**Kick-off: six-axis collaborative robot arm for bakeries**

Mid-sized bakeries and food packers can't staff the job of moving pastries from belt to tray. They buy through system integrators, who want one arm for this and for heavier work later. We will build a six-axis collaborative robot arm on a table plate, with a suction tool for pastries. Plan for 2,000 a year.

Targets:
- Payload 10 kg, with its centre at the tool face. Reach 1,300 mm, from the shoulder's axis to the last axis.
- Base and shoulder turn at 120°/s, the other axes at 180°/s. Every axis turns 360° each way from its middle, wherever the table leaves room.
- Repeatability ±0.2 mm.
- At most 36 kg with plate and suction tool, so that two people can lift it.
- It bolts through a 30 mm wooden table top and takes up at most 280 x 200 mm of it.
- The foot must also fit the integrators' pedestals: four M8 on a 170 mm circle, and two 8 mm pins 134 mm apart.
- Tool face to ISO 9409-1-50-4-M6, with an eight-pin M8 socket giving 12 or 24 V at 0.6 A.
- The control cabinet supplies 48 V DC: 720 W continuously, and 32 A for a few seconds.
- IP54, against flour and splashes.
- If power fails, the arm holds its load in any pose. A person can free a joint by hand without power.
- It senses contact with a person and stops, to ISO 10218-1 and ISO/TS 15066.
- The suction tool lifts pastries of 200 g. The site's vacuum is 0.6 bar below atmosphere, in a 6 mm hose. Nothing may drop into the food.
- An integrator can exchange a joint on site with hand tools, without soldering.

We have our own machine shop, sheet metal, electronics assembly and test bay, and regular suppliers for forgings, extrusions, castings, plastics, rubber, springs, drives and surface treatment.

# The design

**What the shoulder has to carry**

The shoulder sets the scale. With the arm stretched level, the payload asks 10 × 9.81 × 1.3 = 128 Nm. I estimate the arm's own weight at another 112 Nm, so 240 Nm in all. Turning the wrist so that the tool face points partly outward adds about 3 Nm. The elbow needs about 111 Nm, even with the load 100 mm beyond the tool face, and the wrists about 22 Nm. Nearly half of the shoulder's load is the arm itself, so every kilogram far out costs torque.

Motors in the base with belts up the arm would keep that weight low. But belts would have to pass axes that turn a full turn each way, and an integrator couldn't exchange one joint. I put a complete drive in each joint.

One joint size throughout would save tooling. A large joint weighs about 7 kg and a small one 2 kg, so each large one at the wrist would add 5 × 9.81 × 1.18 = 58 Nm at the shoulder. I use three sizes of one scheme: two large joints, one medium and three small, with barrels of 150, 116 and 90 mm.

The lengths follow from the reach: 612 mm for the upper arm, 572.3 for the forearm and 115.7 through the wrist make 1,300.

**Gear and motor**

At 1.3 m, 0.2 mm is 0.15 mrad. A good planetary gear with one arcminute of backlash already moves the tool 0.38 mm. I choose strain wave gears of 101:1, with their own crossed roller bearings, in sizes 32, 25 and 17. On the motor side the same 0.15 mrad is 0.9° of turn, which an optical code wheel resolves easily. A magnet ring on the output tells which motor turn it is, and the code wheel, counted from its index mark, gives the fine position. Since every axis but the elbow has two full turns of range, the controller must remember which one it is in.

With a gear efficiency of 75 %, the large motor's 3.3 Nm gives 3.3 × 101 × 0.75 = 250 Nm. The medium one gives 121 Nm, which I rate at 120. The small one would give 42 Nm, but its gear limits lasting load to 39. At full speed the motors turn at 2,020 and 3,030 rpm. Their own voltage then peaks at about 38 V, which leaves room under 48 V.

**Holding the load without power**

A friction brake that holds is easy; one that can't break the gear is harder. A steel star sits on each motor shaft between two dry linings, clamped by a wave spring. When power drops, a spring lifts a pin between the star's arms, and the star slips before the gear is overloaded. In the large joint that is 2 × 0.3 × 470 N × 13.1 mm = 3.7 Nm, or 373 Nm at the joint. A shim under the spring sets it on the bench.

I estimate that over the linings' life the joints hold at least 267, 123 and 36 Nm, above the 243, 111 and 22 needed. Driven backward they see at most 700, 315 and 92 Nm, below the gears' momentary limits of 841, 369 and 110. The price is a drop: with four arms the motor can turn up to 90° before one meets the pin, which is under 0.9° at the joint, or 20 mm at full reach; if elbow and wrist 1 drop too, it is 33 mm. If an arm glances off the rising pin, the next one has to catch it. Once an arm is caught, the star slips until the load stands: at 267 Nm against 243, a fall of 0.9° takes 0.9 × 243 / 24 = 9° more, or 0.2 m at full reach, less what gear friction saves.

A solenoid holds the pin down, and its button stands through the cover plate. To unscrew a lid first would be slow if someone is trapped, so each joint's lid has an 18 mm hole there, shut by a rubber plug with a tab. With the plug drawn, a finger or a pen reaches the button, 6 to 9 mm down, and frees the joint. A push button in the lid would spare the plug, but if it stuck it would hold the brake off. A warning printed beside the hole says to hold the arm up first. The elbow counterpart has no drive, and its lid no hole.

**Housings and arms**

Each housing is a tee: the gear enters from one end, electronics from the other, and a neighbouring link screws to the side port. Milled from solid, a large one would start as more than 10 kg of billet. High-pressure die casting can't draw the room behind the port, which is wider than its mouth. At 12,000 housings a year I choose A356, gravity die cast round two sand cores, then machined and painted. The cores also form a ribbed motor can, which carries heat to the outer wall. The elbow counterpart is made the same way and sets the forearm beside the upper arm, so that the elbow folds far back.

The arms are drawn 6061-T6 tubes, Ø108 x 3 and Ø86 x 2.5. With 10 kg at 1,300 mm the upper one lets the tool droop 0.44 mm; the smaller section there would give 2.4 times as much. Welded flanges would soften the tube and pull the faces out of true. I bond turned ends into bored laps 25 mm long, with 17 mm of glue between two lands. At 700 Nm the glue sees 700,000 / (π × 51.3² × 17) = 5.0 MPa. Two spring pins at each end clock it and back up the glue.

Links join by keyhole flanges: the heads pass the wide ends, a 10° twist brings the shanks home, and a spanner tightens them through the seam. A radial screw sets the angle. At turning seams a slit PTFE ring runs on the housing under a hollow rubber ring. Rubber end rings cover the still joints. Moulded ABS lids close on foam gaskets. Polypropylene would bear fat and cleaners better, but tape doesn't hold on it, and two of the lids carry pads for the hose. How ABS bears them is to be tested.

**Wires that twist, and a hose that doesn't like to**

Slip rings would need room in bores that are only 8 to 12 mm inside the wire tubes, and they wear. The range is limited, so wires can twist instead. A 48 V pair and an RS-485 pair run from board to board through the hollow shafts, loose across each axis and twisted together where they lie still. In the base, 360° over 375 mm is 960° a metre. The last link is the tightest, with 360° over 160 mm, or 2,250° a metre.

Wire sizes fall from AWG16 to AWG24 toward the tool, with a fuse at each step down. Each joint has its own drive board, whose transistors pass heat through a gap pad to the end shield.

The vacuum hose stays outside, where it can be changed and cleaned. It is tied at five places with loops between.

**Foot, table and tool**

The milled foot carries the pedestal pattern. One of its pin seats is a slot, so both pins always enter. Between foot and table lies a 240 x 170 x 20 mm aluminium plate. In a 700 Nm stop its worst bolts pull about 2.4 kN each, so 28 mm washers spread that on the wood at 4.4 MPa.

The tool is an aluminium adapter, an acetal stem and a bought 33 mm food-grade cup, which a stainless band clamps to its nipple. The dowels stand in blind holes and can't drop out. Four screws take the whole tool off.

**Order of building**

Each joint is built on the bench: stator, rotor and end shield, then gear and output, then board, encoders and brake. The arm goes up from the plate. Each link's wires are pushed through the next module before it is twisted home, then tied and plugged under the lid. Each seam gets its rings as soon as its screws are tight. Lids and their plugs come last, then the tool and hose. To exchange a joint, one opens lids, draws plugs, cuts ties, rolls back the rubber rings, opens the slit ones, takes out the radial screws and loosens the flange screws.

**Check against the brief**

- Payload and reach: the reach is met, at 1,300 mm; the payload of 10 kg isn't shown yet. The shoulder is asked up to 243 of its 250 Nm, with the arm's weight and the gear's efficiency only estimated. Both must be worked out before release, and a shortfall needs a stronger motor. Even on these estimates, a load centred 100 mm beyond the tool face uses up the reserve.
- Speed: met in light moves, 120 and 180°/s with 38 of the 48 V, but missed in heavy ones that the current limit below slows. Full speed there would need a stronger supply and thicker wires, so the buyer is to be asked whether it is needed.
- Range: missed at the elbow. It stops at 168° each way, where the wrist meets the shoulder. Will that do for the buyer, since a full turn needs the forearm set further to the side, with more weight on a shoulder that has 7 Nm to spare? The model that follows doesn't have that full turn, and can't be released without the buyer's answer. The other five joints turn 360°, but with the wrist folded back the tool can meet the forearm, which is a second question for the buyer. There are no hard stops, so the wires rely on the controller's limits. A joint freed by hand without power can pass these uncounted, so a stop or a battery-fed turn counter must be added.
- Repeatability: to be tested.
- Mass: met, 31.5 of 36 kg.
- Table: met, 240 x 170 of 280 x 200 mm, through a 30 mm top.
- Pedestal pattern, tool face and tool socket: met, with four M8 on 170 mm and pins 134 mm apart, four M6 on 50 mm, and eight contacts with 12 or 24 V at 0.6 A.
- Supply: met, with a limit in the controller. Shoulder and elbow at rated torque and full speed together draw about 29 A, which the cabinet gives only for seconds. The base connector's contacts are rated for a lasting 28 A and bear 32 A for those seconds: at 15 A root mean square they get (15 / 28)² = 29 % of their rated heat. The controller slows heavy moves so that the arm never draws more than 32 A, nor more than 15 A root mean square, since fuse and wires heat with the square of the current. The mean then stays within 15 × 48 = 720 W.
- IP54: to be tested.
- Holding: met by calculation at the elbow and wrists, after the drop above. At the shoulder, 267 Nm against an estimated 243 don't prove it: hold and slip must be recalculated with the true weight and gear friction. A thicker shim can raise the setting, as long as the joint never sees more than the 780 Nm that its output flange's screws carry by friction, which is less than the gear's 841. The drop's full length and the brake's wear are to be tested.
- Hand release: met. One draws the plug from the joint's lid and pushes the solenoid's button, without a tool. The plug is one more seal to test for IP54.
- Contact: sensed from motor current and both encoders, without a torque sensor. Gear friction blurs the signal, so the standards' force limits are to be tested.
- Suction: 0.06 MPa × 855 mm² = 51 N against a 2 N pastry; leakage through a porous crust is to be tested.
- Nothing may drop into the food: to be tested. The dowels are shut in, and the lids' plugs hook behind the wall. A cup that is only pushed onto its nipple could work loose, so a stainless band clamps it; a new cup takes a new band. The lid screws and the radial cap screws have no thread locker in the model yet, and need it. The hose's pads hold by tape, which must still prove its grip on paint, bare metal and ABS; a pad that lets go hangs on the hose by its tie. Fat or cleaners could crack an ABS lid until a piece falls, so the test of the lids counts here too.
- Exchange of a joint: met, with hand tools and no soldering.

The hose is the weak spot. Far into a turn of the base or a wrist it bends to about 12 to 17 mm radius at a tie, where 30 is usual. A program that goes there every cycle will wear it out sooner. It could also kink and let a pastry fall, so its loops or ties must be changed until it keeps the 30 mm.

design.py (build123d, millimetres) builds the pieces and their assembly, and ends with product, the parts list, where each made piece names the folder of its shop programs. Its other words: bodies: what moves as one, the first standing still; joins: how the copies of a body hold; joints: a tree, each at 0 in the pose drawn; stops: copies that meet at the end of a range; couples: gears, screws, belts and cables; followers: pushed along until they touch; springs: their two ends; order: each copy with the way it comes from, and how far; show: about six seconds of the product at work; stands: false if it is held, hung or bolted down; mounted: what a wall, door or bench holds; yearly: how many are made in a year; spec: the ratings, loads, sizes and flows of such a product; drives: what moves each axis; tools: tool points with their payload; unit: two parts of one bought reducer or screw; harnesses: wires and cables with their ends, holds and runs, cut to length. Part 1 of 4:

FILE: design.py
"""Six-axis collaborative arm, 10 kg payload and 1300 mm reach, on its table plate, with a suction tool."""

import math
from collections import defaultdict
from types import SimpleNamespace

from build123d import *


# ---- The arm and its pose
UPPER_ARM, FOREARM = 612, 572.3
UPPER_TUBE_R, UPPER_TUBE_WALL = 54, 3
FORE_TUBE_R, FORE_TUBE_WALL = 43, 2.5
SLEEVE_LENGTH, SLEEVE_WALL, MOUTH_WALL = 25, 4.5, 5.5  # bonded lap of a tube end, and its spigot
LAP_SKIM, LAP_LAND, GLUE_LINE = 0.3, 4, 0.15  # the tube is bored true; the sleeve centres on two lands, with the glue between them
LAP_PIN, LAP_PIN_IN, UPPER_PINS, FORE_PINS = (4, 5), 10, (60, 300), (120, 240)  # spring pins clock each end and back up the glue
LAP_PIN_WALL, LAP_PIN_SLOT, LAP_PIN_GRIP = 0.8, 0.6, 0.02  # ISO 8752, as it sits in its drilled hole; the hole ends blind in the sleeve, so that the arm stays tight
UPPER_LEAN, FORE_LEAN = 27.3, 31.5  # from upright and from plumb
PLATE_TURN = 8
COUNTERPART_FACE = 4.2  # the counterpart has the elbow housing's outside, and begins at this level of it

# ---- Fits and threads. Set screws, and the screws of gears, keyhole flanges and the tool, go in with medium thread locker.
SLIP = 0.02  # a side, off a pilot
SPIGOT_SLIP = 0.05  # a side, off a spigot that is twisted home
BOND = 0.04  # a side, for adhesive
PRESS = 0.005  # a side, on a ground bearing seat
BUSH_PRESS, SEAL_PRESS, RUBBER_GRIP = 0.04, 0.1, 0.25  # a side, on an acetal bush, a shaft seal and a rubber ring
SPRUNG = 0.25  # a spring is drawn so far into what it presses
LEAD, BREAK = 0.5, 0.3  # lead-in chamfer, and that on cut edges which a hand meets
STOCK = 1.5  # on cast faces that are machined
CORE_DRAFT = 1  # on motor can, ribs, bearing hub and pillars, which the core box's plug forms
PITCH = {2: 0.4, 2.5: 0.45, 3: 0.5, 4: 0.7, 5: 0.8, 6: 1, 8: 1.25}
CLEAR = {2: 2.4, 2.5: 2.9, 3: 3.4, 4: 4.5, 5: 5.5, 6: 6.6, 8: 9}
CAP_HEAD = {2: (3.8, 1.5), 2.5: (4.5, 2), 3: (5.5, 2.5), 4: (7, 3), 5: (8.5, 4), 6: (10, 5)}  # ISO 4762: across, key
BUTTON_HEAD = {3: (5.7, 1.65, 2), 4: (7.6, 2.2, 2.5), 6: (10.5, 3.3, 4)}  # ISO 7380: across, high, key
SET_KEY = {2: 0.9, 3: 1.5}  # ISO 4026
HEX_HEAD = {3: (5.5, 2), 4: (7, 2.8), 6: (10, 4), 8: (13, 5.3)}  # ISO 4017: over flats, high
WASHER = {3: (3.2, 7, 0.5), 4: (4.3, 9, 0.8), 6: (6.4, 12, 1.6), 8: (8.4, 16, 1.6)}  # ISO 7089: bore, across, thick

# ---- What all joints share. A joint's z runs from its output face to its lid, and its port looks along +x.
SPLINE_Z, PILOT_LIP = 2, 3  # face of the circular spline, and the flange's lip round it
CAM_HUB, CAM_HUB_WALL = 2.5, 4  # the wave generator begins this far behind the output face, and its hub stands out of it
CAM_KEY_Z = 3  # the two larger ones are keyed, between a shoulder and a circlip
KEYWAY_PRESS, KEYWAY_PLAY = 0.02, 0.2  # DIN 6885, tight seat P9: off the keyway's width, and on its length
CAM_SCREWS, CAM_FLAT, CAM_FLAT_LONG = (0, 90), 0.3, 4  # the wrists' thin shafts have two set screws on flats, which grip 510 N against 140
OUT_SEAL_Z, TUBE_SEAT = -3, 4
SEAL_LIP, WIRE_TUBE_WALL, WIRE_TUBE_STEP, WIRE_TUBE_MOUTH = 1, 1.5, 0.5, 0.6
SHIELD_T, SHIELD_PILOT, SHIELD_LIP, PRELOAD_GAP = 4, 2, 1.5, 1
WAVES, WAVE_T, WAVE_FREE = 4, 0.35, 1.6  # wave washer
RIB_T, PILLAR = 7, (11, 8)
SHIELD_SCREW, LID_SCREW, HEAD_SCREW, SENSOR_SCREW, FLUSH_SCREW = 10, 6, 18, 6, 12  # lengths
STUD, POST_LONG, POST_FLATS = 6, 27, 5.5  # M3 hexagon standoffs
BOSS_W, BOSS_H, BOSS_IN = 8, 4, 3.5  # the board lies on bosses of the end shield; IN: from their screws
GAP_PAD, GAP_PAD_IN = (18, 26, 5), 12  # carries the motor bridge's heat to the end shield: radial, across, thick; its middle, from the motor socket
GAP_PAD_CORNER, GAP_PAD_SUNK, GAP_PAD_PLAY = 4, 0.5, 0.1  # it lies in a shallow pocket, and the board squeezes it 10 %
BOARD_T, COVER_T, NYLON_T = 1.6, 1.52, 0.5
BUSH_WALL, BUSH_FLANGE, BUSH_JOURNAL, BUSH_LIP, BUSH_END_PLAY = 1.5, 1.6, 3.3, 1.5, 0.5
BUSH_EASE = 0.05  # a side, on the bush's bore: the press closes it by 0.08 and the tube's anodising takes 0.025, which leaves 0.075 of play
HUB_GAP, HUB_BODY, HUB_NECK, DISC_SEAT, DISC_T = 0.4, 4, 1, 1, 0.7
HUB_SCREW, HUB_SCREW_ANGLE, HUB_FLAT_PLAY = (2, 4), 90, 0.06  # the round of the bore centres the hub; its flats have this room a side
BRACKET = (7, 22, 8)  # radial, across, high
HEAD_H, HEAD_IN, HEAD_OUT, HEAD_SPAN, HEAD_PINS_OUT = 6.6, 3, 11, 16, 17.5  # optical read head; IN, OUT: from the disc's edge
SENSOR = (14, 16, 5)  # magnetic read head, beside its ring
SENSOR_ANGLE, SENSOR_SPAN, SENSOR_GAP = 145, 11, 0.4
MAGNET_T, MAGNET_WALL, MAGNET_SCREW_Z = 5, 3, 1.5
STAR_ARMS, STAR_T, STAR_TIP = 4, 1.9, 3  # at full speed an arm strikes the pin with 0.15 J and 1400 N at most: 750 MPa, of the strip's 1400
PRESSURE_T, FRICTION_T, FRICTION_W = 1.21, 0.8, 4
BRAKE_SPRING_FITTED, BRAKE_SPRING_WAVES = 5, 5
SHIM_T, SHIM_PLAY = 0.5, 0.05  # DIN 988, picked for each brake from 0.1 to 1 in steps of 0.1
PIN_R, PIN_PLAY, PIN_SHANK, PIN_HEAD_R, PIN_HEAD_H, PIN_RIM = 2.5, 0.025, 19, 5, 3, 0.5
PIN_Z, PIN_STROKE = 14.5, 3.5  # under the head of the released pin, from the end shield
PIN_SPRING = (9.6, 0.5, 16.5)  # across, wire, free length: 1.7 N released and 0.95 N braking
GUIDE_THREAD, GUIDE_STUD, GUIDE_RELIEF = (8, 1), 6, (6.7, 2)
GUIDE_FLATS, GUIDE_HEX, GUIDE_R, GUIDE_H, GUIDE_ROOM = 11, 6, 4, 14, 7
SOLENOID_R, SOLENOID_H, SOLENOID_END, SOLENOID_SPAN, SOLENOID_TAPPED = 9.5, 10.5, 1.5, 13, 5.5
ARMATURE_R, ROD_R, BUTTON_R, BUTTON_OUT = 4, 1, 2, 3
KEY_IN, KEY_SPOT, KEY_WIDE, KEY_DEEP = 3, 6.5, 3.3, 2.2  # alignment screw behind the port face, and its groove in the spigot
LID_WALL, LID_DRAFT, POCKET_W, POCKET_FLARE = 2, 1.5, 7.4, 15
BEAD_OUT, BEAD_H, SKIRT_H, SKIRT_PLAY, RIM_FREE = 1.9, 3, 2, 0.3, 3  # the lid's bead reaches down over the rim, which centres it and takes a knock
GASKET_T, GASKET_GAP = 2, 1.3  # closed-cell foam, squeezed 35 %
RELEASE_D, RELEASE_OUT = 18, 4  # a finger's hole in a joint's lid; its middle lies so far outside the solenoid's button, clear of the hose's pad on wrist 2
PLUG_LIP, PLUG_BEAD, PLUG_TAB = (1.3, 1.5), (0.7, 1.5), (6.3, 8, 1)  # lip and bead: beyond the hole, high; tab: long, wide, thick
SCARF_W, SCARF_ANGLE = 0.4, 45  # the slide ring's cut
SLIDE_RING_T, FLAT_RING_T, FLAT_RING_SQUEEZE = 0.6, 1.3, 0.5
FLAT_RING_WALL, FLAT_RING_FLARE = 0.85, 0.3  # its two lips stand so far beyond its back
END_RING_OUT, END_RING_ROUND, END_BEAD, END_BEAD_T = 0.75, 2.4, 1, 0.9
COLLAR_EDGE = 0.8  # a wide collar slopes down to this thickness at the end ring
LEADS_ANGLE, LEADS_WIDE, COIL_IN = 14, 10, 3.5  # notch in the motor can for the motor leads
TIE_FROM_EDGE, TIE_ANGLE, TIE_SLOT, TIE_SLOTS_APART = 6.5, 195, (5, 2), 6  # two slots for a cable tie in the cover plate
TIE_BRIDGE = 3  # between a single slot and the edge that its tie goes round


class JointSize(SimpleNamespace):
    """The sizes of one joint module, and the levels that follow from them."""

    def __init__(self, **sizes):
        super().__init__(**sizes)
        self.port_r = self.r - 0.5
        self.inner_r = self.r - self.wall
        self.gear_top = self.race_z + self.race_h + self.brim_t
        self.front_z = self.gear_top + SEAL_LIP + self.seal_h + 0.5
        self.rear_z = self.deck - SHIELD_LIP - PRELOAD_GAP - self.bearing_h
        self.can_top = self.deck - SHIELD_T
        self.can_r = self.stator_r + self.wall
        self.board_z = self.deck + BOSS_H
        self.board_top = self.board_z + BOARD_T
        self.board_r = self.inner_r - 1
        self.hub_z = self.board_top + HUB_GAP
        self.disc_z = self.hub_z + HUB_BODY
        self.hub_r = self.spring_r + DISC_SEAT
        self.shim_z = self.disc_z + HUB_NECK
        self.spring_z = self.shim_z + SHIM_T
        self.pressure_z = self.spring_z + BRAKE_SPRING_FITTED
        self.star_z = self.pressure_z + PRESSURE_T + FRICTION_T
        self.clip_z = self.star_z + STAR_T + FRICTION_T + PRESSURE_T
        self.shaft_top = self.clip_z + 2.5
        self.shaft_foot = OUT_SEAL_Z - self.seal_h
        self.boss_z = self.shaft_foot - TUBE_SEAT
        self.cover_z = self.board_top + POST_LONG
        self.magnet_z = self.cover_z - BUSH_FLANGE - BUSH_END_PLAY - MAGNET_T
        self.magnet_r = self.tube_r + MAGNET_WALL
        self.wire_r = self.tube_r + WIRE_TUBE_STEP - WIRE_TUBE_WALL
        self.tube_top = self.cover_z - BUSH_FLANGE + BUSH_JOURNAL - BUSH_END_PLAY
        self.cover_top = self.cover_z + COVER_T
        self.pin_at = self.disc_r + GUIDE_ROOM
        self.star_r = self.pin_at - ROD_R - 1
        self.cover_r = self.pin_at + 2
        self.tie_at = self.cover_r - TIE_FROM_EDGE
        self.sensor_at = self.magnet_r + SENSOR_GAP + SENSOR[0] / 2
        self.collar_z = self.flange_t + WASHER[self.bolt][2] + HEX_HEAD[self.bolt][1] + 0.1 + END_BEAD_T
        self.band_r = self.r - FLAT_RING_T
        self.band_free = self.band_gap + FLAT_RING_SQUEEZE
        self.key_seat = self.port_r - 0.4
        self.mouth_r = self.spigot_r - MOUTH_WALL
        self.lid_angles = [(k + 0.5) * 360 / len(self.lid_posts) for k in range(len(self.lid_posts))]


# The brake star is clamped between two dry linings (friction 0.3; 0.25 to 0.4 over their life) by a wave spring that presses in line with them.
# Each brake is set on the bench: the shim under its spring is changed until the star slips at 3.7, 1.7 or 0.49 Nm, within 5 %.
# The joints then slip at 373, 168 and 49 Nm. With the least friction, the low setting and 0.13 worn off each lining
# they hold 267, 123 and 36 Nm, against 240, 111 and 22 of weight and payload.
# At the most, driven backward through a gear of 75 %, they see 700, 315 and 92 Nm, of the 841, 369 and 110 that the gears bear for a moment.
# The output flanges' sixteen screws carry 780, 360 and 140 Nm by friction at the least.
# Each size: skin and lid; keyhole connection; then gear, motor and shaft, key (wide, long, sunk), brake, its star (ring, arm's root, blend), board and its sockets (radius, angle)
LARGE = JointSize(
    name="Large", r=75, port_z=89.3, port_x=86.7, wall=4, rim=144.5, rim_slope=17.5, top=168, top_slope=6, crown=10, lid_at=66, lid_posts=(18, 12, 6, 6, 12, 18),
    bolt=6, bolts=10, bolt_at=67, bolt_length=16, twist=10, flange_t=4, seam=11, band_gap=3, spigot_r=60, key_length=16, collar_r=69, collar_t=2.5,
    gear=32, gear_r=71, race_r=58, race_z=17, race_h=23.4, brim_t=3.6, spline_r=55, teeth_r=41, teeth_h=14, ring_h=13,
    gear_bolt=5, gear_bolts=12, gear_bolt_at=66, gear_bolt_length=35, out_bolts=16, out_bolt_at=50, out_bolt_length=16, brim_ring=(115, 2), spline_ring=(87, 1.5),
    stator_r=50, rotor_r=29.5, stack_z=59, stack_h=42, turns_h=8, deck=116, shield_bolts=4,
    bearing="6805", shaft_r=12.5, bearing_r=18.5, bearing_h=7, bearing_mid=14.4, end_r=11, bore_r=8, tube_r=7, seal_h=4, seal_r=16, out_seal_r=14,
    clip_r=10.5, clip_t=1.2, cam_key=(3, 12, 1.8), flats=20, spring_r=15, spring_t=0.48, spring_turns=7, spring_free=7.7, spring_newtons=470, shim_r=15,
    disc_r=29, star=(6, 13, 8), head_angle=120, pin_angle=240, flat_x=62,
    sockets={"J1": (50, 183), "J2": (53, -7), "J3": (50, 197), "J4": (54, -19), "J5": (52, 15), "J6": (54, 254), "J7": (46, 166)})
MEDIUM = JointSize(
    name="Medium", r=58, port_z=66, port_x=66, wall=3.5, rim=111, rim_slope=16, top=130, top_slope=5, crown=9, lid_at=50, lid_posts=(12, 6, 6, 12),
    bolt=4, bolts=10, bolt_at=51.5, bolt_length=10, twist=10, flange_t=3, seam=7.5, band_gap=2, spigot_r=46, key_length=14, collar_r=54, collar_t=2,
    gear=25, gear_r=55, race_r=45, race_z=13, race_h=18.7, brim_t=3.3, spline_r=42.5, teeth_r=32, teeth_h=10, ring_h=12.5,
    gear_bolt=4, gear_bolts=12, gear_bolt_at=51, gear_bolt_length=30, out_bolts=16, out_bolt_at=38.5, out_bolt_length=12, brim_ring=(88, 1.5), spline_ring=(67, 1.5),
    stator_r=40, rotor_r=27.5, stack_z=49, stack_h=21, turns_h=4, deck=81, shield_bolts=6,
    bearing="6804", shaft_r=10, bearing_r=16, bearing_h=7, bearing_mid=11.9, end_r=9, bore_r=7, tube_r=6, seal_h=4, seal_r=13, out_seal_r=12,
    clip_r=8.5, clip_t=1.2, cam_key=(2, 8, 1.2), flats=16.5, spring_r=13, spring_t=0.35, spring_turns=11, spring_free=8.4, spring_newtons=250, shim_r=12.5,
    disc_r=22, star=(6, 12, 6), head_angle=90, pin_angle=245, flat_x=47.5,
    sockets={"J1": (41, 190), "J2": (37, -9), "J3": (41, 207), "J4": (39, -26), "J5": (38, 22), "J6": (44, 270), "J7": (40, 166)})
SMALL = JointSize(
    name="Small", r=45, port_z=61.7, port_x=54, wall=3.2, rim=94.5, rim_slope=19, top=115, top_slope=2, crown=7, lid_at=37, lid_posts=(6, 6, 6),
    bolt=3, bolts=8, bolt_at=39.5, bolt_length=8, twist=10, flange_t=2.5, seam=6.5, band_gap=2, spigot_r=35, key_length=12, collar_r=45, collar_t=3,
    gear=17, gear_r=40, race_r=32, race_z=9.5, race_h=16, brim_t=3, spline_r=30, teeth_r=22, teeth_h=6.5, ring_h=10,
    gear_bolt=3, gear_bolts=12, gear_bolt_at=37, gear_bolt_length=25, out_bolts=16, out_bolt_at=27, out_bolt_length=12, brim_ring=(64, 1.5), spline_ring=(46, 1),
    stator_r=28, rotor_r=16.5, stack_z=40, stack_h=16, turns_h=5, deck=68, shield_bolts=4,
    bearing="6803", shaft_r=8.5, bearing_r=13, bearing_h=5, bearing_mid=9.95, end_r=7.5, bore_r=6, tube_r=5, seal_h=3, seal_r=11.5, out_seal_r=10.5,
    clip_r=7.15, clip_t=1, cam_key=None, flats=14, spring_r=10.5, spring_t=0.23, spring_turns=11, spring_free=8.3, spring_newtons=85, shim_r=10.5,
    disc_r=15.5, star=(5, 9, 4), head_angle=115, pin_angle=240, flat_x=36,
    sockets={"J1": (32, 202), "J2": (30.5, -2), "J3": (33, 219), "J4": (33, -22), "J5": (32, 32), "J6": (34, 275), "J7": (32, 158)})

# ---- Table plate and foot
PLATE, PLATE_CORNER = (240, 170, 20), 1
TABLE_TOP, TABLE_BOLT = 30, 65  # the bolts pass through the wooden table top to wide washers and lock nuts
TABLE_WASHER = (9, 28, 3)  # DIN 440, for wood: 4 MPa under it in the hardest brake stop
LOCK_NUT = (6.8, 12.2, 9.2)  # ISO 7040 M8: hexagon's height, collar across, whole height
ELBOW_FOLD = 168  # from straight; the module turns 360, but here the wrist meets the shoulder
PLATE_BOLTS, PLATE_HOLES, PLATE_HOLE_D = (210, 100), (210, 140), 10
FOOT_H, FOOT_EDGE, FOOT_FLOOR = 38, 1, 6
LUG_AT, LUG_R, LUG_H, LUG_FLANK, LUG_BLEND, LUG_HOLE = 85, 10, 15, 35, 20, 8.5
DOWEL_D, DOWEL_AT, DOWEL_IN = 8, 67, 8
DOWEL_SLOT = (9.5, 8.04)  # the foot's hole locates it on one dowel, and this slot only clocks it on the other
INLET_Z, INLET_THREAD, INLET_FACE, INLET_SPOT, INLET_BACK = -21, (20, 1.5), 73, 28, 14
SADDLE, SADDLE_X, SADDLE_EAR, SADDLE_EAR_T = (8, 9, 5), -24, 9, 2  # the wires are tied to it behind the connector
EARTH_AT, EARTH_RING_T, FLOOR_SCREW = (-18, -32), 0.8, 6
FLOOR_HOLES = ((SADDLE_X - SADDLE_EAR, 0), EARTH_AT)

# ---- Tool flange, ISO 9409-1-50-4-M6
TOOL_H, TOOL_BODY, TOOL_SPIGOT_R, TOOL_RECESS_R, TOOL_RECESS = 30.5, 24, 31.5, 15.75, 6
TOOL_BOLT_AT, TOOL_THREAD_DEPTH, TOOL_PIN_D = 25, 10.2, 6
TOOL_ROOM_R, TOOL_FLOOR, TOOL_WELL_R, TOOL_WELL = 31, -18.5, 14, -22.5
TOOL_BOARD_R, TOOL_BOARD_AT, TOOL_BOARD_ANGLES, TOOL_BOARD_HOLE = 30, 25.5, (90, 180, 270), 5.5
TOOL_SOCKETS = {"J1": (23, 143), "J2": (24, 212), "J3": (21, 58)}
TOOL_BOARD_EYE, TOOL_TIE_ANGLE = 9, 280  # the wires are tied to the edge of the board's middle hole
NOTCH_W, NOTCH_FLOOR, NOTCH_TOP, NOTCH_R, TOOL_SOCKET_Z = 40, 36, -8, 3.5, -14
SOCKET_R, SOCKET_COLLAR, SOCKET_OUT, CAP_END = 5, 3, 11, 1.5

# ---- Suction tool, hose pads
STEM_R, STEM_H, STEM_FLANGE, STEM_FLOOR, WINDOW_W, WINDOW_TURN = 22, 82, 6.5, 5, 18, 15
STEM_ROOF, STEM_PILOT_R, STEM_PILOT, STEM_SEAT, STEM_SCREW, STEM_HOLE, WINDOW_R = 8, 8, 2, 2.3, 20, 8.4, 3
WINDOW_FLARE = 6  # at 45 degrees, round the back of the window, where the hose is drawn over its edge
STEM_PIN_D, STEM_PIN_AT, STEM_PIN_IN = 4, 12.5, 5
SCALLOP_D, SCALLOP_H = 11.5, 16  # over each of the adapter's screws, so that the tool comes off whole
ADAPTER_PILOT, ADAPTER_SINK, TOOL_PIN_OUT, NIPPLE_IN = 5, (11, 3.4), 4, 8
CUP_R, CUP_H, FITTING_H = 16.5, 26, 22
CUP_NECK, CUP_BAND_T = (8, 3, 5), 0.6  # the cup's neck: radius, distance from the stem, height; a band clamps it
HOSE_D, PAD, PAD_H, PAD_TURN = 6, 28, 6, 65
BENT_PAD, BENT_PAD_T, BENT_PAD_BRIDGE = 19, 1.5, 9
ELBOW_PAD_AT, ELBOW_PAD_TURN = (-5, 1), 200  # on the counterpart's lid
WRIST_PAD_TURN = 245  # on the middle of the lid of wrist 2
BASE_PAD_AT, BASE_PAD_LEAN = (-90, 105), -7  # angle and level on the base housing
FOREARM_PAD_AT, FOREARM_PAD_LEAN = (147, 46), -10  # angle, and distance from the port of wrist 1
HAND_PAD_AT, HAND_PAD_LEAN = (90, 35), 90  # angle and level on the housing of wrist 3
TIE_W, TIE_T = 3.6, 1

UP = (Align.CENTER, Align.CENTER, Align.MIN)
DOWN = (Align.CENTER, Align.CENTER, Align.MAX)


def polar(r, angle, z=0):
    return Vector(r * math.cos(math.radians(angle)), r * math.sin(math.radians(angle)), z)


def circle_of(r, count, z=0):
    """Even places on a circle, half a step off the x axis."""
    return [Pos(polar(r, (k + 0.5) * 360 / count, z)) for k in range(count)]


def hole_depth(d, engaged):
    """Full depth of a blind tapped hole for a screw that goes in so far."""
    return engaged + 3.2 * PITCH[d]


def port(s):
    """The port's face: z outward, x toward the alignment screw."""
    return Location(Plane((s.port_x, 0, s.port_z), x_dir=(0, 0, 1), z_dir=(1, 0, 0)))


def radial(r, angle, z):
    """A place whose z points away from the axis."""
    return Pos(0, 0, z) * Rot(0, 0, angle) * Pos(r, 0, 0) * Rot(0, 90, 0)


def slant(z, slope):
    return Plane(Pos(0, 0, z) * Rot(0, -slope, 0))


def profile(*corners):
    """A half section through corners (r, z). A third number breaks that corner: a chamfer, or a radius if negative."""
    with BuildSketch(Plane.XZ) as half:
        with BuildLine():
            Polyline(*[corner[:2] for corner in corners], close=True)
        make_face()
        for r, z, size in (corner for corner in corners if len(corner) == 3):
            vertex = half.vertices().sort_by_distance((r, z, 0))[0]
            if size > 0:
                chamfer(vertex, size)
            else:
                fillet(vertex, -size)
    return half.sketch


def make_ring(inner, outer, height):
    with BuildPart() as ring:
        with BuildSketch():
            Circle(outer)
            Circle(inner, mode=Mode.SUBTRACT)
        extrude(amount=height)
    return ring.part


# ---- Housings and lids
def neck(s, points=32, sections=6):
    """The port's neck: round at its face, it flares into a saddle that ends just inside the barrel."""
    turns = [math.radians(360 * k / points - 90) for k in range(points)]

    def loop(spots):
        return Wire([Edge.make_spline([spot + Vector(0, 0, s.port_z) for spot in spots], periodic=True, parameters=list(range(points + 1)))])

    def spot(turn, u):
        rise, y = math.sin(turn), s.port_r * math.cos(turn)
        z, barrel = s.port_r * rise, math.sqrt(s.r**2 - y**2)
        run, sunk = s.port_x - barrel, 1 - 0.6 / s.r
        room = 3 if rise > 0 else s.port_z - s.port_r - s.seam - 0.4  # up to the lid, down to the seam
        flare = (0.55 * run - max(0.55 * (s.port_x - s.r) - room, 0) * rise**4) * rise / math.hypot(rise, 0.45)
        a, b, c, d = Vector(s.port_x, y, z), Vector(barrel + 0.5 * run, y, z), Vector(barrel + 0.15 * run, y, z), Vector(barrel * sunk, y * sunk, z + flare)
        return a * (1 - u) ** 3 + b * 3 * u * (1 - u) ** 2 + c * 3 * u**2 * (1 - u) + d * u**3

    rings = [loop(spot(turn, k / (sections - 1)) for turn in turns) for k in range(sections)]
    buried = loop(Vector(-1, math.cos(turn), math.sin(turn)) * 10 for turn in turns)
    return Solid(Shell([Face(rings[0]), *Shell.make_loft(rings).faces(), *Shell.make_loft([rings[-1], buried], ruled=True).faces(), Face(buried)]))


def tee(s, start, stock=0):
    """A housing's outer body, from start to its slanted rim. The neck stays clear of the lid's skirt."""
    with BuildPart() as body:
        add(neck(s))
        split(bisect_by=slant(s.rim - RIM_FREE, s.rim_slope), keep=Keep.BOTTOM)
        with Locations((0, 0, start - stock)):
            Cylinder(s.r, s.top + s.r, rotation=(0, 0, 180), align=UP)
        split(bisect_by=slant(s.rim + stock, s.rim_slope), keep=Keep.BOTTOM)
    return body.part


def port_depth(s):
    return hole_depth(s.bolt, s.bolt_length - s.flange_t - WASHER[s.bolt][2])


def gear_hole_depth(s):
    return hole_depth(s.gear_bolt, s.gear_bolt_length - s.race_h - s.brim_t)


def port_room(s, floor):
    """The cored way through the port: wide behind the ring that takes the screws, and clear of the barrel below floor."""
    ring, wide, narrow = port_depth(s) + 3, s.port_r - s.wall - 0.5, s.spigot_r - STOCK
    with BuildPart() as way:
        revolve(port(s) * profile((0, STOCK), (narrow, STOCK), (narrow, -ring), (wide, -ring - (wide - narrow)), (wide, -s.port_x), (0, -s.port_x)), Axis((0, 0, s.port_z), (1, 0, 0)))
        Cylinder(s.r, floor, rotation=(0, 0, 180), align=UP, mode=Mode.SUBTRACT)
    return way.part


def housing_room(s):
    """The cored inside above the bulkhead: the motor can stands in it on ribs, and all taper toward the lid."""
    floor, deck, hub_r, hub_top = s.gear_top + s.ring_h, s.can_top + STOCK, s.bearing_r + 3, s.front_z + s.bearing_h + STOCK
    well, can, lean = s.gear_top + s.wall + 1, s.stator_r - STOCK, math.tan(math.radians(CORE_DRAFT))
    spread = (deck - floor) * lean
    with BuildPart() as room:
        revolve(profile((0, hub_top), (hub_r, hub_top), (hub_r + (hub_top - well) * lean, well, -1.5), (can - (deck - well) * lean, well, -1.5), (can, deck),
                        (s.inner_r, deck), (s.inner_r, s.top + s.r / 2), (0, s.top + s.r / 2)), Axis.Z)
    with BuildPart() as gallery:
        revolve(profile((s.can_r + spread - 0.2, floor, -2.5), (s.inner_r, floor, -3), (s.inner_r, s.top), (s.can_r - 0.2, s.top), (s.can_r - 0.2, deck)), Axis.Z)
        add(port_room(s, floor + 3.5))
        with BuildSketch(Plane.XY.offset(floor)) as ribbed:
            Circle(s.can_r + spread)
            with PolarLocations((s.stator_r + s.r) / 2, s.shield_bolts, 180 / s.shield_bolts):
                RectangleRounded(s.r - s.stator_r - 1, RIB_T + 2 * spread, 2)
            fillet([v for v in ribbed.vertices() if math.hypot(v.X, v.Y) < s.can_r + spread + 0.1 and abs(v.Y) > 1], 3)
        extrude(amount=deck - floor, taper=CORE_DRAFT, mode=Mode.SUBTRACT)
        add(room.part)
        with Locations(Rot(0, 0, LEADS_ANGLE) * Pos(s.stator_r + 1, 0, s.stack_z + s.stack_h - 1)):
            Box(s.wall + 6, LEADS_WIDE, s.turns_h + 10, align=UP)
    return gallery.part


def seat_profile(s):
    """The pilot bore that takes a spigot, below a face at z = 0."""
    deep = spigot_depth(s) + 1.5
    return profile((0, 1), (s.spigot_r + LEAD, 1), (s.spigot_r + LEAD, 0), (s.spigot_r, -LEAD), (s.spigot_r, -deep), (0, -deep))


def spigot_depth(s):
    return max(s.flange_t + 1, 4)


def port_cuts(s):
    """Pilot bore, ring of tapped holes and alignment screw of a port."""
    with BuildPart() as cuts:
        revolve(seat_profile(s), Axis.Z)
        with Locations(circle_of(s.bolt_at, s.bolts)):
            Cylinder(s.bolt / 2, 2 * port_depth(s))
        with Locations(radial(s.key_seat, 0, -KEY_IN)):
            Cylinder(1.5, s.port_r - s.spigot_r + 2, align=DOWN)
            Cylinder(KEY_SPOT / 2, 6, align=UP)
    return port(s) * cuts.part


def make_housing(s):
    ledge, bore = s.inner_r - 0.5, s.stator_r
    with BuildPart() as housing:
        add(tee(s, s.seam))
        add(housing_room(s), mode=Mode.SUBTRACT)
        # gear pocket, shaft way, seal bore, bearing seat, stator bore and the shield's deck
        revolve(profile((0, 0), (s.gear_r + LEAD, 0), (s.gear_r + LEAD, s.seam), (s.gear_r, s.seam + LEAD), (s.gear_r, s.gear_top),
                        (s.shaft_r + 1, s.gear_top), (s.shaft_r + 1, s.gear_top + SEAL_LIP), (s.seal_r, s.gear_top + SEAL_LIP), (s.seal_r, s.front_z),
                        (s.bearing_r, s.front_z), (s.bearing_r, s.front_z + s.bearing_h, LEAD), (s.bearing_r + 4, s.front_z + s.bearing_h),
                        (s.bearing_r + 4, s.stack_z), (bore, s.stack_z), (bore, s.can_top, LEAD), (ledge, s.can_top), (ledge, s.deck), (0, s.deck)), Axis.Z, mode=Mode.SUBTRACT)
        with Locations(circle_of(s.gear_bolt_at, s.gear_bolts, s.gear_top)):
            Cylinder(s.gear_bolt / 2, gear_hole_depth(s), align=UP, mode=Mode.SUBTRACT)
        with Locations(circle_of(s.lid_at, s.shield_bolts, s.can_top)):
            Cylinder(1.5, hole_depth(3, SHIELD_SCREW - SHIELD_T), align=DOWN, mode=Mode.SUBTRACT)
        add(port_cuts(s), mode=Mode.SUBTRACT)
    return housing.part


def counterpart_deck(s):
    return s.cover_top - POST_LONG


def counterpart_room(s):
    """The cored inside of the elbow counterpart, with four pillars for the lid's standoffs"""
    ring, narrow = COUNTERPART_FACE + port_depth(s) + 3, s.spigot_r - STOCK
    floor, top = ring + s.inner_r - narrow, counterpart_deck(s) + STOCK
    with BuildPart() as pillar:
        for z in (ring, top):
            spread = (top - z) * math.tan(math.radians(CORE_DRAFT))
            with BuildSketch(Plane.XY.offset(z)):
                RectangleRounded(*(side + 2 * spread for side in PILLAR), 2 + spread)
        loft(ruled=True)
    with BuildPart() as room:
        revolve(profile((0, 0), (narrow, 0), (narrow, ring), (s.inner_r, floor), (s.inner_r, s.top + s.r / 2), (0, s.top + s.r / 2)), Axis.Z)
        add(port_room(s, floor + 2))
        with PolarLocations(s.lid_at + 1.5, len(s.lid_posts), s.lid_angles[0]):
            add(pillar.part, mode=Mode.SUBTRACT)
    return room.part


def make_elbow_counterpart(s=MEDIUM):
    with BuildPart() as counterpart:
        add(tee(s, COUNTERPART_FACE))
        chamfer(counterpart.edges().sort_by(Axis.Z)[0], BREAK)
        add(counterpart_room(s), mode=Mode.SUBTRACT)
        with Locations(circle_of(s.bolt_at, s.bolts, COUNTERPART_FACE)):
            Cylinder(s.bolt / 2, port_depth(s), align=UP, mode=Mode.SUBTRACT)
        revolve(Pos(0, 0, COUNTERPART_FACE) * Rot(180, 0, 0) * seat_profile(s), Axis.Z, mode=Mode.SUBTRACT)
        with Locations(radial(s.r + 1, 180, COUNTERPART_FACE + KEY_IN)):
            Cylinder(1.5, s.r - s.spigot_r + 3, align=DOWN, mode=Mode.SUBTRACT)
        with Locations((0, 0, counterpart_deck(s))):
            Cylinder(s.inner_r - 0.5, 2 * STOCK, align=UP, mode=Mode.SUBTRACT)
            with Locations(circle_of(s.lid_at, len(s.lid_posts))):
                Cylinder(1.5, hole_depth(3, STUD), align=DOWN, mode=Mode.SUBTRACT)
        add(port_cuts(s), mode=Mode.SUBTRACT)
    return counterpart.part


def drafted(s, r):
    """Half section of a tall cone with the lid's draft, r at the low side of the rim."""
    low, lean = s.rim - s.r * math.tan(math.radians(s.rim_slope)), math.tan(math.radians(LID_DRAFT))
    return profile((0, low - 5), (r + 5 * lean, low - 5), (r - s.r * lean, low + s.r), (0, low + s.r))


def lid_seats(s):
    """Where the lid screws' heads bear, x outward."""
    return [Rot(0, 0, angle) * Pos(s.lid_at, 0, s.cover_top + post + LID_WALL) for angle, post in zip(s.lid_angles, s.lid_posts)]


def screw_pocket(s, inset):
    """Round behind the screw, and opening toward the lid's edge."""
    r, flare, reach = POCKET_W / 2 + inset, math.radians(POCKET_FLARE), 2 * s.crown
    apex = -r / math.sin(flare)
    with BuildSketch(mode=Mode.PRIVATE) as pocket:
        Polygon((apex, 0), *((reach, side * (reach - apex) * math.tan(flare)) for side in (-1, 1)), align=None)
        fillet(pocket.vertices().sort_by(Axis.X)[0], r)
    return pocket.sketch


def dome(s, inset):
    """The lid's crown with its screw pockets, inset from the outside."""
    with BuildPart() as crown:
        revolve(drafted(s, s.r + 0.5 - inset), Axis.Z)
        split(bisect_by=slant(s.top - inset, s.top_slope), keep=Keep.BOTTOM)
        fillet(crown.faces().filter_by(GeomType.PLANE).sort_by(Axis.Z)[-1].edges(), s.crown - inset)
        for seat in lid_seats(s):
            extrude(Plane(seat).offset(-inset) * screw_pocket(s, inset), s.crown, taper=-6, mode=Mode.SUBTRACT)
    return crown.part


def rim_band(s, r, top):
    """A drafted slice along the slanted rim, from the skirt's edge, where it has the radius r, to top above the rim."""
    stretch, lean = 1 / math.cos(math.radians(s.rim_slope)), math.tan(math.radians(LID_DRAFT))
    with BuildPart() as band:
        for z, radius in ((-SKIRT_H, r), (top, r - (SKIRT_H + top) * lean)):
            with BuildSketch(slant(s.rim + z, s.rim_slope)):
                Ellipse(radius * stretch, radius)
        loft(ruled=True)
    return band.part


def lid_outside(s):
    with BuildPart() as outside:
        add(dome(s, 0))
        split(bisect_by=slant(s.rim, s.rim_slope), keep=Keep.TOP)
        add(rim_band(s, s.r + BEAD_OUT, BEAD_H))
        fillet(outside.faces().filter_by(slant(s.rim, s.rim_slope)).sort_by(Axis.Z)[-1].outer_wire().edges(), 0.9)
    return outside.part


def release_place(s):
    """The finger hole on the lid's outside, over the solenoid's button: z outward, x toward the lid's edge."""
    return Location(slant(s.top, s.top_slope)) * Rot(0, 0, s.pin_angle) * Pos(s.pin_at + RELEASE_OUT, 0, 0)


def make_lid(s, release=True):
    """The finger hole is bored after moulding, because the elbow counterpart's lid comes from the same mould without it.
    The warning to hold the arm up first is then printed beside the hole."""
    with BuildPart() as lid:
        add(lid_outside(s))
        add(rim_band(s, s.r + SKIRT_PLAY, GASKET_GAP / math.cos(math.radians(s.rim_slope))), mode=Mode.SUBTRACT)
        add(dome(s, LID_WALL), mode=Mode.SUBTRACT)
        with Locations(lid_seats(s)):
            Cylinder(CLEAR[3] / 2, LID_WALL, align=DOWN, mode=Mode.SUBTRACT)
        if release:
            with Locations(release_place(s)):
                Cylinder(RELEASE_D / 2, 4 * LID_WALL, mode=Mode.SUBTRACT)
    return lid.part


def make_lid_gasket(s):
    stretch = 1 / math.cos(math.radians(s.rim_slope))
    with BuildPart() as gasket:
        with BuildSketch():
            Ellipse(s.r * stretch, s.r)
            Ellipse(s.inner_r * stretch, s.inner_r, mode=Mode.SUBTRACT)
        extrude(amount=GASKET_T)
    return gasket.part


# ---- Keyhole flanges, tubes and seam rings
def keyhole_d(s):
    return WASHER[s.bolt][1] + 0.5


def keyholes(s):
    """The tracks: a head passes the wide end, and a twist brings its shank home."""
    with BuildSketch() as tracks:
        for k in range(s.bolts):
            home = (k + 0.5) * 360 / s.bolts
            SlotArc(Edge.make_circle(s.bolt_at, start_angle=home, end_angle=home + s.twist), CLEAR[s.bolt])
            with Locations(polar(s.bolt_at, home + s.twist)):
                Circle(keyhole_d(s) / 2)
    return tracks.sketch


def guide_groove(s):
    """Takes the tip of the alignment screw."""
    with BuildSketch(Plane.XY.offset(2 - KEY_IN)) as groove:
        with Locations((s.spigot_r, 0)):
            SlotCenterToCenter(2 * KEY_DEEP, KEY_WIDE)
    return groove.sketch


def make_output_flange(s):
    web, boss_r, recess, lip = -spigot_depth(s), s.out_seal_r + 4, s.end_r + CAM_HUB_WALL + 1, SPLINE_Z + PILOT_LIP
    with BuildPart() as flange:
        revolve(profile((s.tube_r, s.boss_z, LEAD), (boss_r, s.boss_z, 2), (boss_r, web), (s.spigot_r - SPIGOT_SLIP, web, LEAD), (s.spigot_r - SPIGOT_SLIP, 0), (s.port_r, 0),
                        (s.port_r, s.flange_t), (s.spigot_r, s.flange_t), (s.spigot_r, lip), (s.spline_r, lip, LEAD), (s.spline_r, SPLINE_Z), (recess, SPLINE_Z),
                        (recess, OUT_SEAL_Z), (s.out_seal_r, OUT_SEAL_Z, 0.3), (s.out_seal_r, s.shaft_foot), (s.tube_r, s.shaft_foot)), Axis.Z)
        extrude(keyholes(s), s.flange_t, mode=Mode.SUBTRACT)
        extrude(guide_groove(s), web, mode=Mode.SUBTRACT)
        with Locations(circle_of(s.out_bolt_at, s.out_bolts)):
            Hole(CLEAR[s.gear_bolt] / 2)
    return flange.part


def tube_start(s, tube_r):
    """From the port face to the end of the tube: a wide collar has a fillet."""
    return s.collar_z + s.collar_t + (4 if s.collar_r - tube_r > 5 else 0)


def lap_pins(tube_r, angles, *levels):
    return [radial(tube_r, angle, z) for z in levels for angle in angles]


def make_tube_end(s, tube_r, tube_wall, pins):
    """Keyhole flange, a groove for the screw heads and the spanner, collar, and the sleeve that is bonded and pinned into the tube."""
    web, collar, start = -spigot_depth(s), s.collar_z + s.collar_t, tube_start(s, tube_r)
    bore, end = tube_r - tube_wall + LAP_SKIM, start + SLEEVE_LENGTH
    land, bed = bore - BOND, bore - GLUE_LINE
    sleeve = [(land, start), (land, start + LAP_LAND), (bed, start + LAP_LAND), (bed, end - LAP_LAND), (land, end - LAP_LAND), (land, end, 1)]
    near, far = s.mouth_r, tube_r - tube_wall - SLEEVE_WALL
    step = s.collar_z - 3 if near > far else collar + 2
    root = [(s.collar_r, s.collar_z + COLLAR_EDGE, 0.3), (tube_r, collar, -3), (tube_r, start)] if start > collar else [(s.collar_r, collar, -1.8) if s.collar_r > tube_r else (s.collar_r, collar)]
    with BuildPart() as tube_end:
        revolve(profile((near, web, LEAD), (s.spigot_r - SPIGOT_SLIP, web, LEAD), (s.spigot_r - SPIGOT_SLIP, 0), (s.port_r, 0), (s.port_r, s.flange_t), (s.spigot_r, s.flange_t),
                        (s.spigot_r, s.collar_z), (s.collar_r, s.collar_z), *root, *sleeve, (far, end, LEAD), (far, step), (near, step)), Axis.Z)
        with Locations(lap_pins(tube_r, pins, start + LAP_PIN_IN)):
            Cylinder(LAP_PIN[0] / 2, LAP_PIN[1], align=DOWN, mode=Mode.SUBTRACT)
        extrude(keyholes(s), s.flange_t, mode=Mode.SUBTRACT)
        extrude(guide_groove(s), web, mode=Mode.SUBTRACT)
    return tube_end.part


UPPER_TUBE = UPPER_ARM - sum(s.port_x + tube_start(s, UPPER_TUBE_R) for s in (LARGE, MEDIUM))
FORE_TUBE = FOREARM - sum(s.port_x + tube_start(s, FORE_TUBE_R) for s in (MEDIUM, SMALL))


def make_tube(r, wall, length, pins):
    inner, bore, lap = r - wall, r - wall + LAP_SKIM, SLEEVE_LENGTH + 1
    with BuildPart() as tube:
        revolve(profile((bore, 0, 0.3), (r, 0, 0.3), (r, length, 0.3), (bore, length, 0.3), (bore, length - lap), (inner, length - lap), (inner, lap), (bore, lap)), Axis.Z)
        with Locations(lap_pins(r, pins, LAP_PIN_IN, length - LAP_PIN_IN)):
            Cylinder(LAP_PIN[0] / 2, 4 * wall, mode=Mode.SUBTRACT)
    return tube.part


def make_end_ring(s):
    """Rubber ring over the screws of a tube end. Its bead hooks into the screws' groove; where the collar is smaller than the flange, it has a rounded shoulder."""
    inner, outer, top = s.port_r - RUBBER_GRIP, s.port_r + END_RING_OUT, s.collar_z
    bead = min(s.collar_r, s.port_r) - END_BEAD
    with BuildPart() as ring:
        if s.collar_r < s.port_r:
            revolve(profile((inner, 0), (outer, 0), (outer, top, -END_RING_ROUND), (bead, top), (bead, top - END_BEAD_T), (inner, top - END_BEAD_T, END_BEAD_T - END_RING_ROUND)), Axis.Z)
        else:
            revolve(profile((inner, 0), (outer, 0), (outer, top, -0.8), (bead, top), (bead, s.flange_t), (inner, s.flange_t)), Axis.Z)
    return ring.part


def make_slide_ring(s):
    """Covers the screw heads; its collar lies flush with the housing and runs on its end face. It is cut once on the slant, and the flat ring draws it shut. z = 0 on the back of the output flange."""
    inner, top = s.band_r - SLIDE_RING_T, s.seam - s.flange_t
    with BuildPart() as ring:
        revolve(profile((inner, 0.4), (s.band_r, 0.4), (s.band_r, s.band_gap), (s.r, s.band_gap), (s.r, top), (inner, top)), Axis.Z)
        with Locations(Pos(s.band_r, 0, top / 2) * Rot(-SCARF_ANGLE, 0, 0)):
            Box(4 * FLAT_RING_T, 2 * top, SCARF_W, mode=Mode.SUBTRACT)
    return ring.part


def make_flat_ring(s):
    """Flat outside and hollow inside. Its lips bend between the output flange and the slide ring, and press that on the housing with 19 to 25 N:
    0.04 MPa and 0.2 Nm of drag at most. Drawn at its free height."""
    inner, outer, high = s.band_r - RUBBER_GRIP, s.r, s.band_free
    half = [(outer - FLAT_RING_WALL, FLAT_RING_FLARE + FLAT_RING_WALL - 0.15), (inner, FLAT_RING_WALL), (inner, 0), (inner + LEAD, 0), (outer, FLAT_RING_FLARE)]
    with BuildPart() as ring:
        revolve(profile(*half, *((r, high - z) for r, z in half[::-1])), Axis.Z)
    return ring.part


# ---- Made pieces inside a joint
def key_place(s):
    """The middle of the keyway's floor, x along the shaft."""
    _, long, sunk = s.cam_key
    return radial(s.end_r - sunk, 0, CAM_KEY_Z + long / 2)


def keyway(s):
    wide, long, _ = s.cam_key
    with BuildSketch(mode=Mode.PRIVATE) as slot:
        SlotOverall(long + KEYWAY_PLAY, wide - KEYWAY_PRESS)
    return slot.sketch


def make_cam_key(s):
    wide, long, _ = s.cam_key
    with BuildPart() as key:
        with BuildSketch():
            SlotOverall(long, wide)
        extrude(amount=wide)
    return key.part


def clip_grooves(s):
    """Over the brake, and under a keyed wave generator."""
    return [(s.clip_z - 0.1, s.clip_z + s.clip_t)] + ([(-s.clip_t, 0.1)] if s.cam_key else [])


def make_motor_shaft(s):
    """Two flats on its upper end drive the encoder hub and the brake's pressure plates."""
    seat, land, end = s.shaft_r + PRESS, s.bearing_mid - 0.4 - BOND, s.end_r - SLIP / 2
    with BuildPart() as shaft:
        revolve(profile((s.bore_r, s.shaft_foot + 0.5), (end, s.shaft_foot + 0.5, 0.3), (end, CAM_HUB + s.teeth_h), (seat, CAM_HUB + s.teeth_h, 0.3),
                        (seat, s.front_z + s.bearing_h), (land, s.front_z + s.bearing_h), (land, s.stack_z - 1.2), (land + 1.2, s.stack_z - 1.2), (land + 1.2, s.stack_z), (land, s.stack_z),
                        (land, s.rear_z, 0.3), (seat, s.rear_z), (seat, s.hub_z, 0.3), (s.end_r - SLIP, s.hub_z), (s.end_r - SLIP, s.shaft_top, 0.3), (s.bore_r, s.shaft_top)), Axis.Z)
        for low, high in clip_grooves(s):
            revolve(profile((s.clip_r, low), (s.end_r, low), (s.end_r, high), (s.clip_r, high)), Axis.Z, mode=Mode.SUBTRACT)
        with Locations((0, 0, s.hub_z)), GridLocations(0, s.flats + 2, 1, 2):
            Box(s.flats, 2, s.shaft_top - s.hub_z, align=UP, mode=Mode.SUBTRACT)
        if s.cam_key:
            extrude(key_place(s) * keyway(s), amount=s.cam_key[0], mode=Mode.SUBTRACT)
        else:
            with Locations([radial(s.end_r - CAM_FLAT, angle, 0) for angle in CAM_SCREWS]):
                Box(CAM_FLAT_LONG, s.end_r, 1, align=UP, mode=Mode.SUBTRACT)
    return shaft.part


def flatted_bore(s, play, flat_play):
    """Fits the shaft's upper end."""
    with BuildSketch(mode=Mode.PRIVATE) as bore:
        Circle(s.end_r + play)
        Rectangle(4 * s.end_r, s.flats + 2 * (flat_play + play), mode=Mode.INTERSECT)
    return bore.sketch


def pin_place(s):
    """The brake pin's axis, x outward."""
    return Rot(0, 0, s.pin_angle) * Pos(s.pin_at, 0, 0)


def head_place(s):
    """The read head's bracket on the shield, x outward."""
    return Rot(0, 0, s.head_angle) * Pos(s.disc_r + HEAD_OUT, 0, 0)


def head_screws(s):
    return [head_place(s) * Pos(0, side * HEAD_SPAN / 2, 0) for side in (1, -1)]


def gap_pad_place(s):
    """The floor of its pocket under the motor bridge, x outward."""
    r, angle = s.sockets["J5"]
    return Rot(0, 0, angle) * Pos(r - GAP_PAD_IN, 0, s.deck - GAP_PAD_SUNK)


def gap_pad_outline(play=0):
    with BuildSketch(mode=Mode.PRIVATE) as outline:
        RectangleRounded(GAP_PAD[0] + 2 * play, GAP_PAD[1] + 2 * play, GAP_PAD_CORNER + play)
    return outline.sketch


def make_end_shield(s):
    """Holds the rear bearing, carries the board on its bosses, and leads the board's heat into the motor can and its ribs."""
    hub_r, pilot, pilot_z, rim_r = s.bearing_r + 3, s.stator_r - SLIP, s.can_top - SHIELD_PILOT, s.inner_r - 1
    seat = s.bearing_r + SLIP / 2
    with BuildPart() as shield:
        revolve(profile((seat, s.rear_z, LEAD), (hub_r, s.rear_z, LEAD), (hub_r, pilot_z), (pilot, pilot_z, LEAD), (pilot, s.can_top), (rim_r, s.can_top), (rim_r, s.deck),
                        (s.shaft_r + 1.5, s.deck), (s.shaft_r + 1.5, s.deck - SHIELD_LIP), (seat, s.deck - SHIELD_LIP)), Axis.Z)
        with BuildSketch(Plane.XY.offset(s.deck)):
            with PolarLocations(s.lid_at, len(s.lid_posts), s.lid_angles[0]):
                Rectangle(4 * BOSS_IN, BOSS_W)
            Circle(rim_r, mode=Mode.INTERSECT)
            Circle(s.lid_at - BOSS_IN, mode=Mode.SUBTRACT)
        extrude(amount=BOSS_H)
        extrude(gap_pad_place(s) * gap_pad_outline(GAP_PAD_PLAY), GAP_PAD_SUNK, mode=Mode.SUBTRACT)
        split(bisect_by=Plane.YZ.offset(s.flat_x), keep=Keep.BOTTOM)  # the wires and their plugs climb past this flat
        with Locations(circle_of(s.lid_at, s.shield_bolts, s.deck)):
            Hole(CLEAR[3] / 2)
        with Locations((0, 0, s.deck)):
            with Locations(circle_of(s.lid_at, len(s.lid_posts))):
                Hole(1.5)
            with Locations(head_screws(s)):
                Hole(1.25)
            with Locations(pin_place(s)):
                Hole(GUIDE_THREAD[0] / 2)
    return shield.part


def make_wire_tube(s):
    """Both ends are turned: one is bonded into the output flange up to its shoulder, the other carries the magnet ring and runs in the tube bush.
    The mouth in the flange is rounded, because the wires bend away over it."""
    end, body = s.tube_r - BOND, s.tube_r + WIRE_TUBE_STEP
    with BuildPart() as tube:
        revolve(profile((s.wire_r, s.boss_z, -WIRE_TUBE_MOUTH), (end, s.boss_z, 0.3), (end, s.shaft_foot), (body, s.shaft_foot), (body, s.magnet_z), (end, s.magnet_z),
                        (end, s.tube_top, 0.3), (s.wire_r, s.tube_top, 0.3)), Axis.Z)
    return tube.part

def make_tube_bush(s):
    """Guides the wire tube at the joint's speed, 30 rpm at most, and gives the wires a rounded mouth. z = 0 on the underside of the cover plate.
    The magnetic read head is pushed against its flange, which sets the gap to the ring."""
    bore, stop, seat, roof = s.tube_r + BUSH_EASE, s.magnet_r + SENSOR_GAP, s.tube_r + BUSH_WALL + BUSH_PRESS, BUSH_JOURNAL - BUSH_FLANGE
    with BuildPart() as bush:
        revolve(profile((bore, -BUSH_FLANGE, 0.3), (stop, -BUSH_FLANGE), (stop, 0), (seat, 0), (seat, roof + BUSH_LIP, LEAD),
                        (s.wire_r, roof + BUSH_LIP, -1.2), (s.wire_r, roof), (bore, roof)), Axis.Z)
    return bush.part


def make_encoder_hub(s):
    """Sits on the shaft's shoulder. Its set screw bears on one flat and draws the bore tight, so that the code wheel has no play."""
    neck, top, hole, mouth = s.spring_r - SLIP, HUB_BODY + HUB_NECK, s.flats / 2 - 0.2, s.end_r + 0.4
    with BuildPart() as hub:
        revolve(profile((hole, mouth - hole), (mouth, 0), (s.hub_r, 0), (s.hub_r, HUB_BODY), (neck, HUB_BODY), (neck, top, 0.3), (hole, top)), Axis.Z)
        extrude(flatted_bore(s, 0, HUB_FLAT_PLAY), top, mode=Mode.SUBTRACT)
        with Locations(radial(0, HUB_SCREW_ANGLE, HUB_BODY / 2)):
            Cylinder(HUB_SCREW[0] / 2, s.hub_r + 1, align=UP, mode=Mode.SUBTRACT)
    return hub.part


def make_pressure_plate(s):
    """Turns with the shaft and carries a friction washer, so that only the star's two faces slip."""
    with BuildPart() as plate:
        Cylinder(s.end_r + FRICTION_W, PRESSURE_T, align=UP)
        extrude(flatted_bore(s, 0.1, SLIP), PRESSURE_T, mode=Mode.SUBTRACT)
    return plate.part


def make_brake_star(s):
    """Its arms taper and blend widely into the ring, so that their whole length springs under the blow."""
    ring, root, blend = s.star
    with BuildPart() as star:
        with BuildSketch() as outline:
            Circle(s.end_r + ring)
            with PolarLocations(0, STAR_ARMS):
                Polygon((s.end_r, -root / 2), (s.star_r, -STAR_TIP / 2), (s.star_r, STAR_TIP / 2), (s.end_r, root / 2), align=None)
            fillet([v for v in outline.vertices() if math.hypot(v.X, v.Y) < s.end_r + ring + 1], blend)
            fillet([v for v in outline.vertices() if math.hypot(v.X, v.Y) > s.star_r], 0.8)
            Circle(s.end_r + 0.15, mode=Mode.SUBTRACT)
        extrude(amount=STAR_T)
    return star.part


def make_pin_guide():
    """Screwed into the end shield, it takes the star's blow on the pin; the solenoid feels none of it."""
    stud, neck, relief = GUIDE_THREAD[0] / 2, GUIDE_RELIEF[0] / 2, -GUIDE_RELIEF[1]
    with BuildPart() as guide:
        extrude(hexagon(GUIDE_FLATS, 0), GUIDE_HEX)
        revolve(profile((0, -GUIDE_STUD), (stud, -GUIDE_STUD, 0.7), (stud, relief), (neck, relief), (neck, 0), (GUIDE_R, 0), (GUIDE_R, GUIDE_H, LEAD), (0, GUIDE_H)), Axis.Z)
        with Locations((0, 0, GUIDE_H)):
            CounterSinkHole(PIN_R, PIN_R + 0.3, counter_sink_angle=90)
    return guide.part


def make_brake_pin():
    """Its head rises between the star's arms; an arm that comes too soon glances off its rounded rim. z = 0 under the head."""
    shank = PIN_R - PIN_PLAY
    with BuildPart() as pin:
        revolve(profile((0, -PIN_SHANK), (shank, -PIN_SHANK, LEAD), (shank, 0, -0.5), (PIN_HEAD_R, 0), (PIN_HEAD_R, PIN_HEAD_H, -PIN_RIM), (0, PIN_HEAD_H)), Axis.Z)
    return pin.part


def make_head_bracket():
    with BuildPart() as bracket:
        Box(*BRACKET, align=UP)
        with GridLocations(0, HEAD_SPAN, 1, 2):
            Hole(CLEAR[2.5] / 2)
    return bracket.part


def sensor_place(s):
    """The magnetic read head, x toward the axis."""
    return Rot(0, 0, SENSOR_ANGLE - 180) * Pos(-s.sensor_at, 0, 0)


def sensor_screws(s):
    return [sensor_place(s) * Pos(-3, side * SENSOR_SPAN / 2, 0) for side in (1, -1)]


def solenoid_screws(s):
    return [pin_place(s) * Pos(side * SOLENOID_SPAN / 2, 0, 0) for side in (1, -1)]


def make_cover_plate(s):
    """Covers brake and encoders, and carries the solenoid. The wires from the bush are tied down between two slots, and those from the port to its edge.
    The bush's seat is reamed H7. The plate floats on its studs, and the wire tube centres it before they are tightened."""
    with BuildPart() as plate:
        with BuildSketch() as outline:
            Circle(s.cover_r)
            with PolarLocations(s.lid_at / 2, len(s.lid_posts), s.lid_angles[0]):
                SlotCenterToCenter(s.lid_at, 8)
            with Locations(pin_place(s) * Rot(0, 0, 180)):
                Circle(SOLENOID_R)
            fillet([v for v in outline.vertices() if math.hypot(v.X, v.Y) < s.pin_at + SOLENOID_R], 3)
            Circle(s.tube_r + BUSH_WALL, mode=Mode.SUBTRACT)
            with Locations(pin_place(s)):
                Circle(BUTTON_R + 0.5, mode=Mode.SUBTRACT)
            with PolarLocations(s.tie_at, 1, TIE_ANGLE), GridLocations(0, TIE_SLOTS_APART, 1, 2):
                SlotOverall(*TIE_SLOT, mode=Mode.SUBTRACT)
            with Locations((s.cover_r - TIE_BRIDGE - TIE_SLOT[1] / 2, 0)):
                SlotOverall(*TIE_SLOT, rotation=90, mode=Mode.SUBTRACT)
            with Locations(circle_of(s.lid_at, len(s.lid_posts))):
                Circle(CLEAR[3] / 2, mode=Mode.SUBTRACT)
            with Locations(*sensor_screws(s), *solenoid_screws(s)):
                Circle(CLEAR[2] / 2, mode=Mode.SUBTRACT)
        extrude(amount=COVER_T)
    return plate.part


def make_drive_board(s):
    with BuildPart() as board:
        with BuildSketch():
            Circle(s.board_r)
            split(bisect_by=Plane.YZ.offset(s.flat_x), keep=Keep.BOTTOM)
            Circle(s.hub_r + HUB_GAP, mode=Mode.SUBTRACT)  # clear of the hub, however the gap pad bows the board
            with Locations(pin_place(s)):
                Circle(GUIDE_ROOM, mode=Mode.SUBTRACT)
            with Locations(head_place(s)):
                RectangleRounded(BRACKET[0] + 1.2, BRACKET[1] + 1.2, 1, mode=Mode.SUBTRACT)
            with Locations(circle_of(s.lid_at, len(s.lid_posts))):
                Circle(1.6, mode=Mode.SUBTRACT)
        extrude(amount=BOARD_T)
    return board.part


# ---- Plate, foot, tool flange and suction tool
def plate_outline():
    with BuildSketch(mode=Mode.PRIVATE) as outline:
        RectangleRounded(*PLATE[:2], PLATE_CORNER)
    return outline.sketch


def make_table_plate():
    with BuildPart() as plate:
        extrude(plate_outline(), PLATE[2])
        with GridLocations(*PLATE_HOLES, 2, 2):
            Hole(PLATE_HOLE_D / 2)
        chamfer(plate.edges().filter_by(Plane.XY), LEAD)
        with Locations((0, 0, PLATE[2])):
            with GridLocations(*PLATE_BOLTS, 2, 2):
                Hole(CLEAR[8] / 2)
            with GridLocations(0, 2 * DOWEL_AT, 1, 2):
                Hole(DOWEL_D / 2, DOWEL_IN)
        with Locations([p * FLIP for p in circle_of(LUG_AT, 4)]):
            CounterSinkHole(4, 4 + LEAD, counter_sink_angle=90)
    return plate.part


def foot_outline():
    flank = math.radians(LUG_FLANK)
    tip, back = LUG_AT + LUG_R / math.sin(flank), LARGE.spigot_r - 5
    with BuildSketch() as outline:
        Circle(LARGE.r)
        with PolarLocations(0, 4, 45):
            Polygon((tip, 0), (back, (tip - back) * math.tan(flank)), (back, (back - tip) * math.tan(flank)), align=None)
        fillet([v for v in outline.vertices() if math.hypot(v.X, v.Y) < LARGE.r + 1 and abs(v.Y) > 1], LUG_BLEND)
        fillet([v for v in outline.vertices() if math.hypot(v.X, v.Y) > tip - 1], LUG_R)
    return outline.sketch


def dowel_slot():
    with BuildSketch(mode=Mode.PRIVATE) as slot:
        SlotOverall(*DOWEL_SLOT, rotation=90)
    return slot.sketch
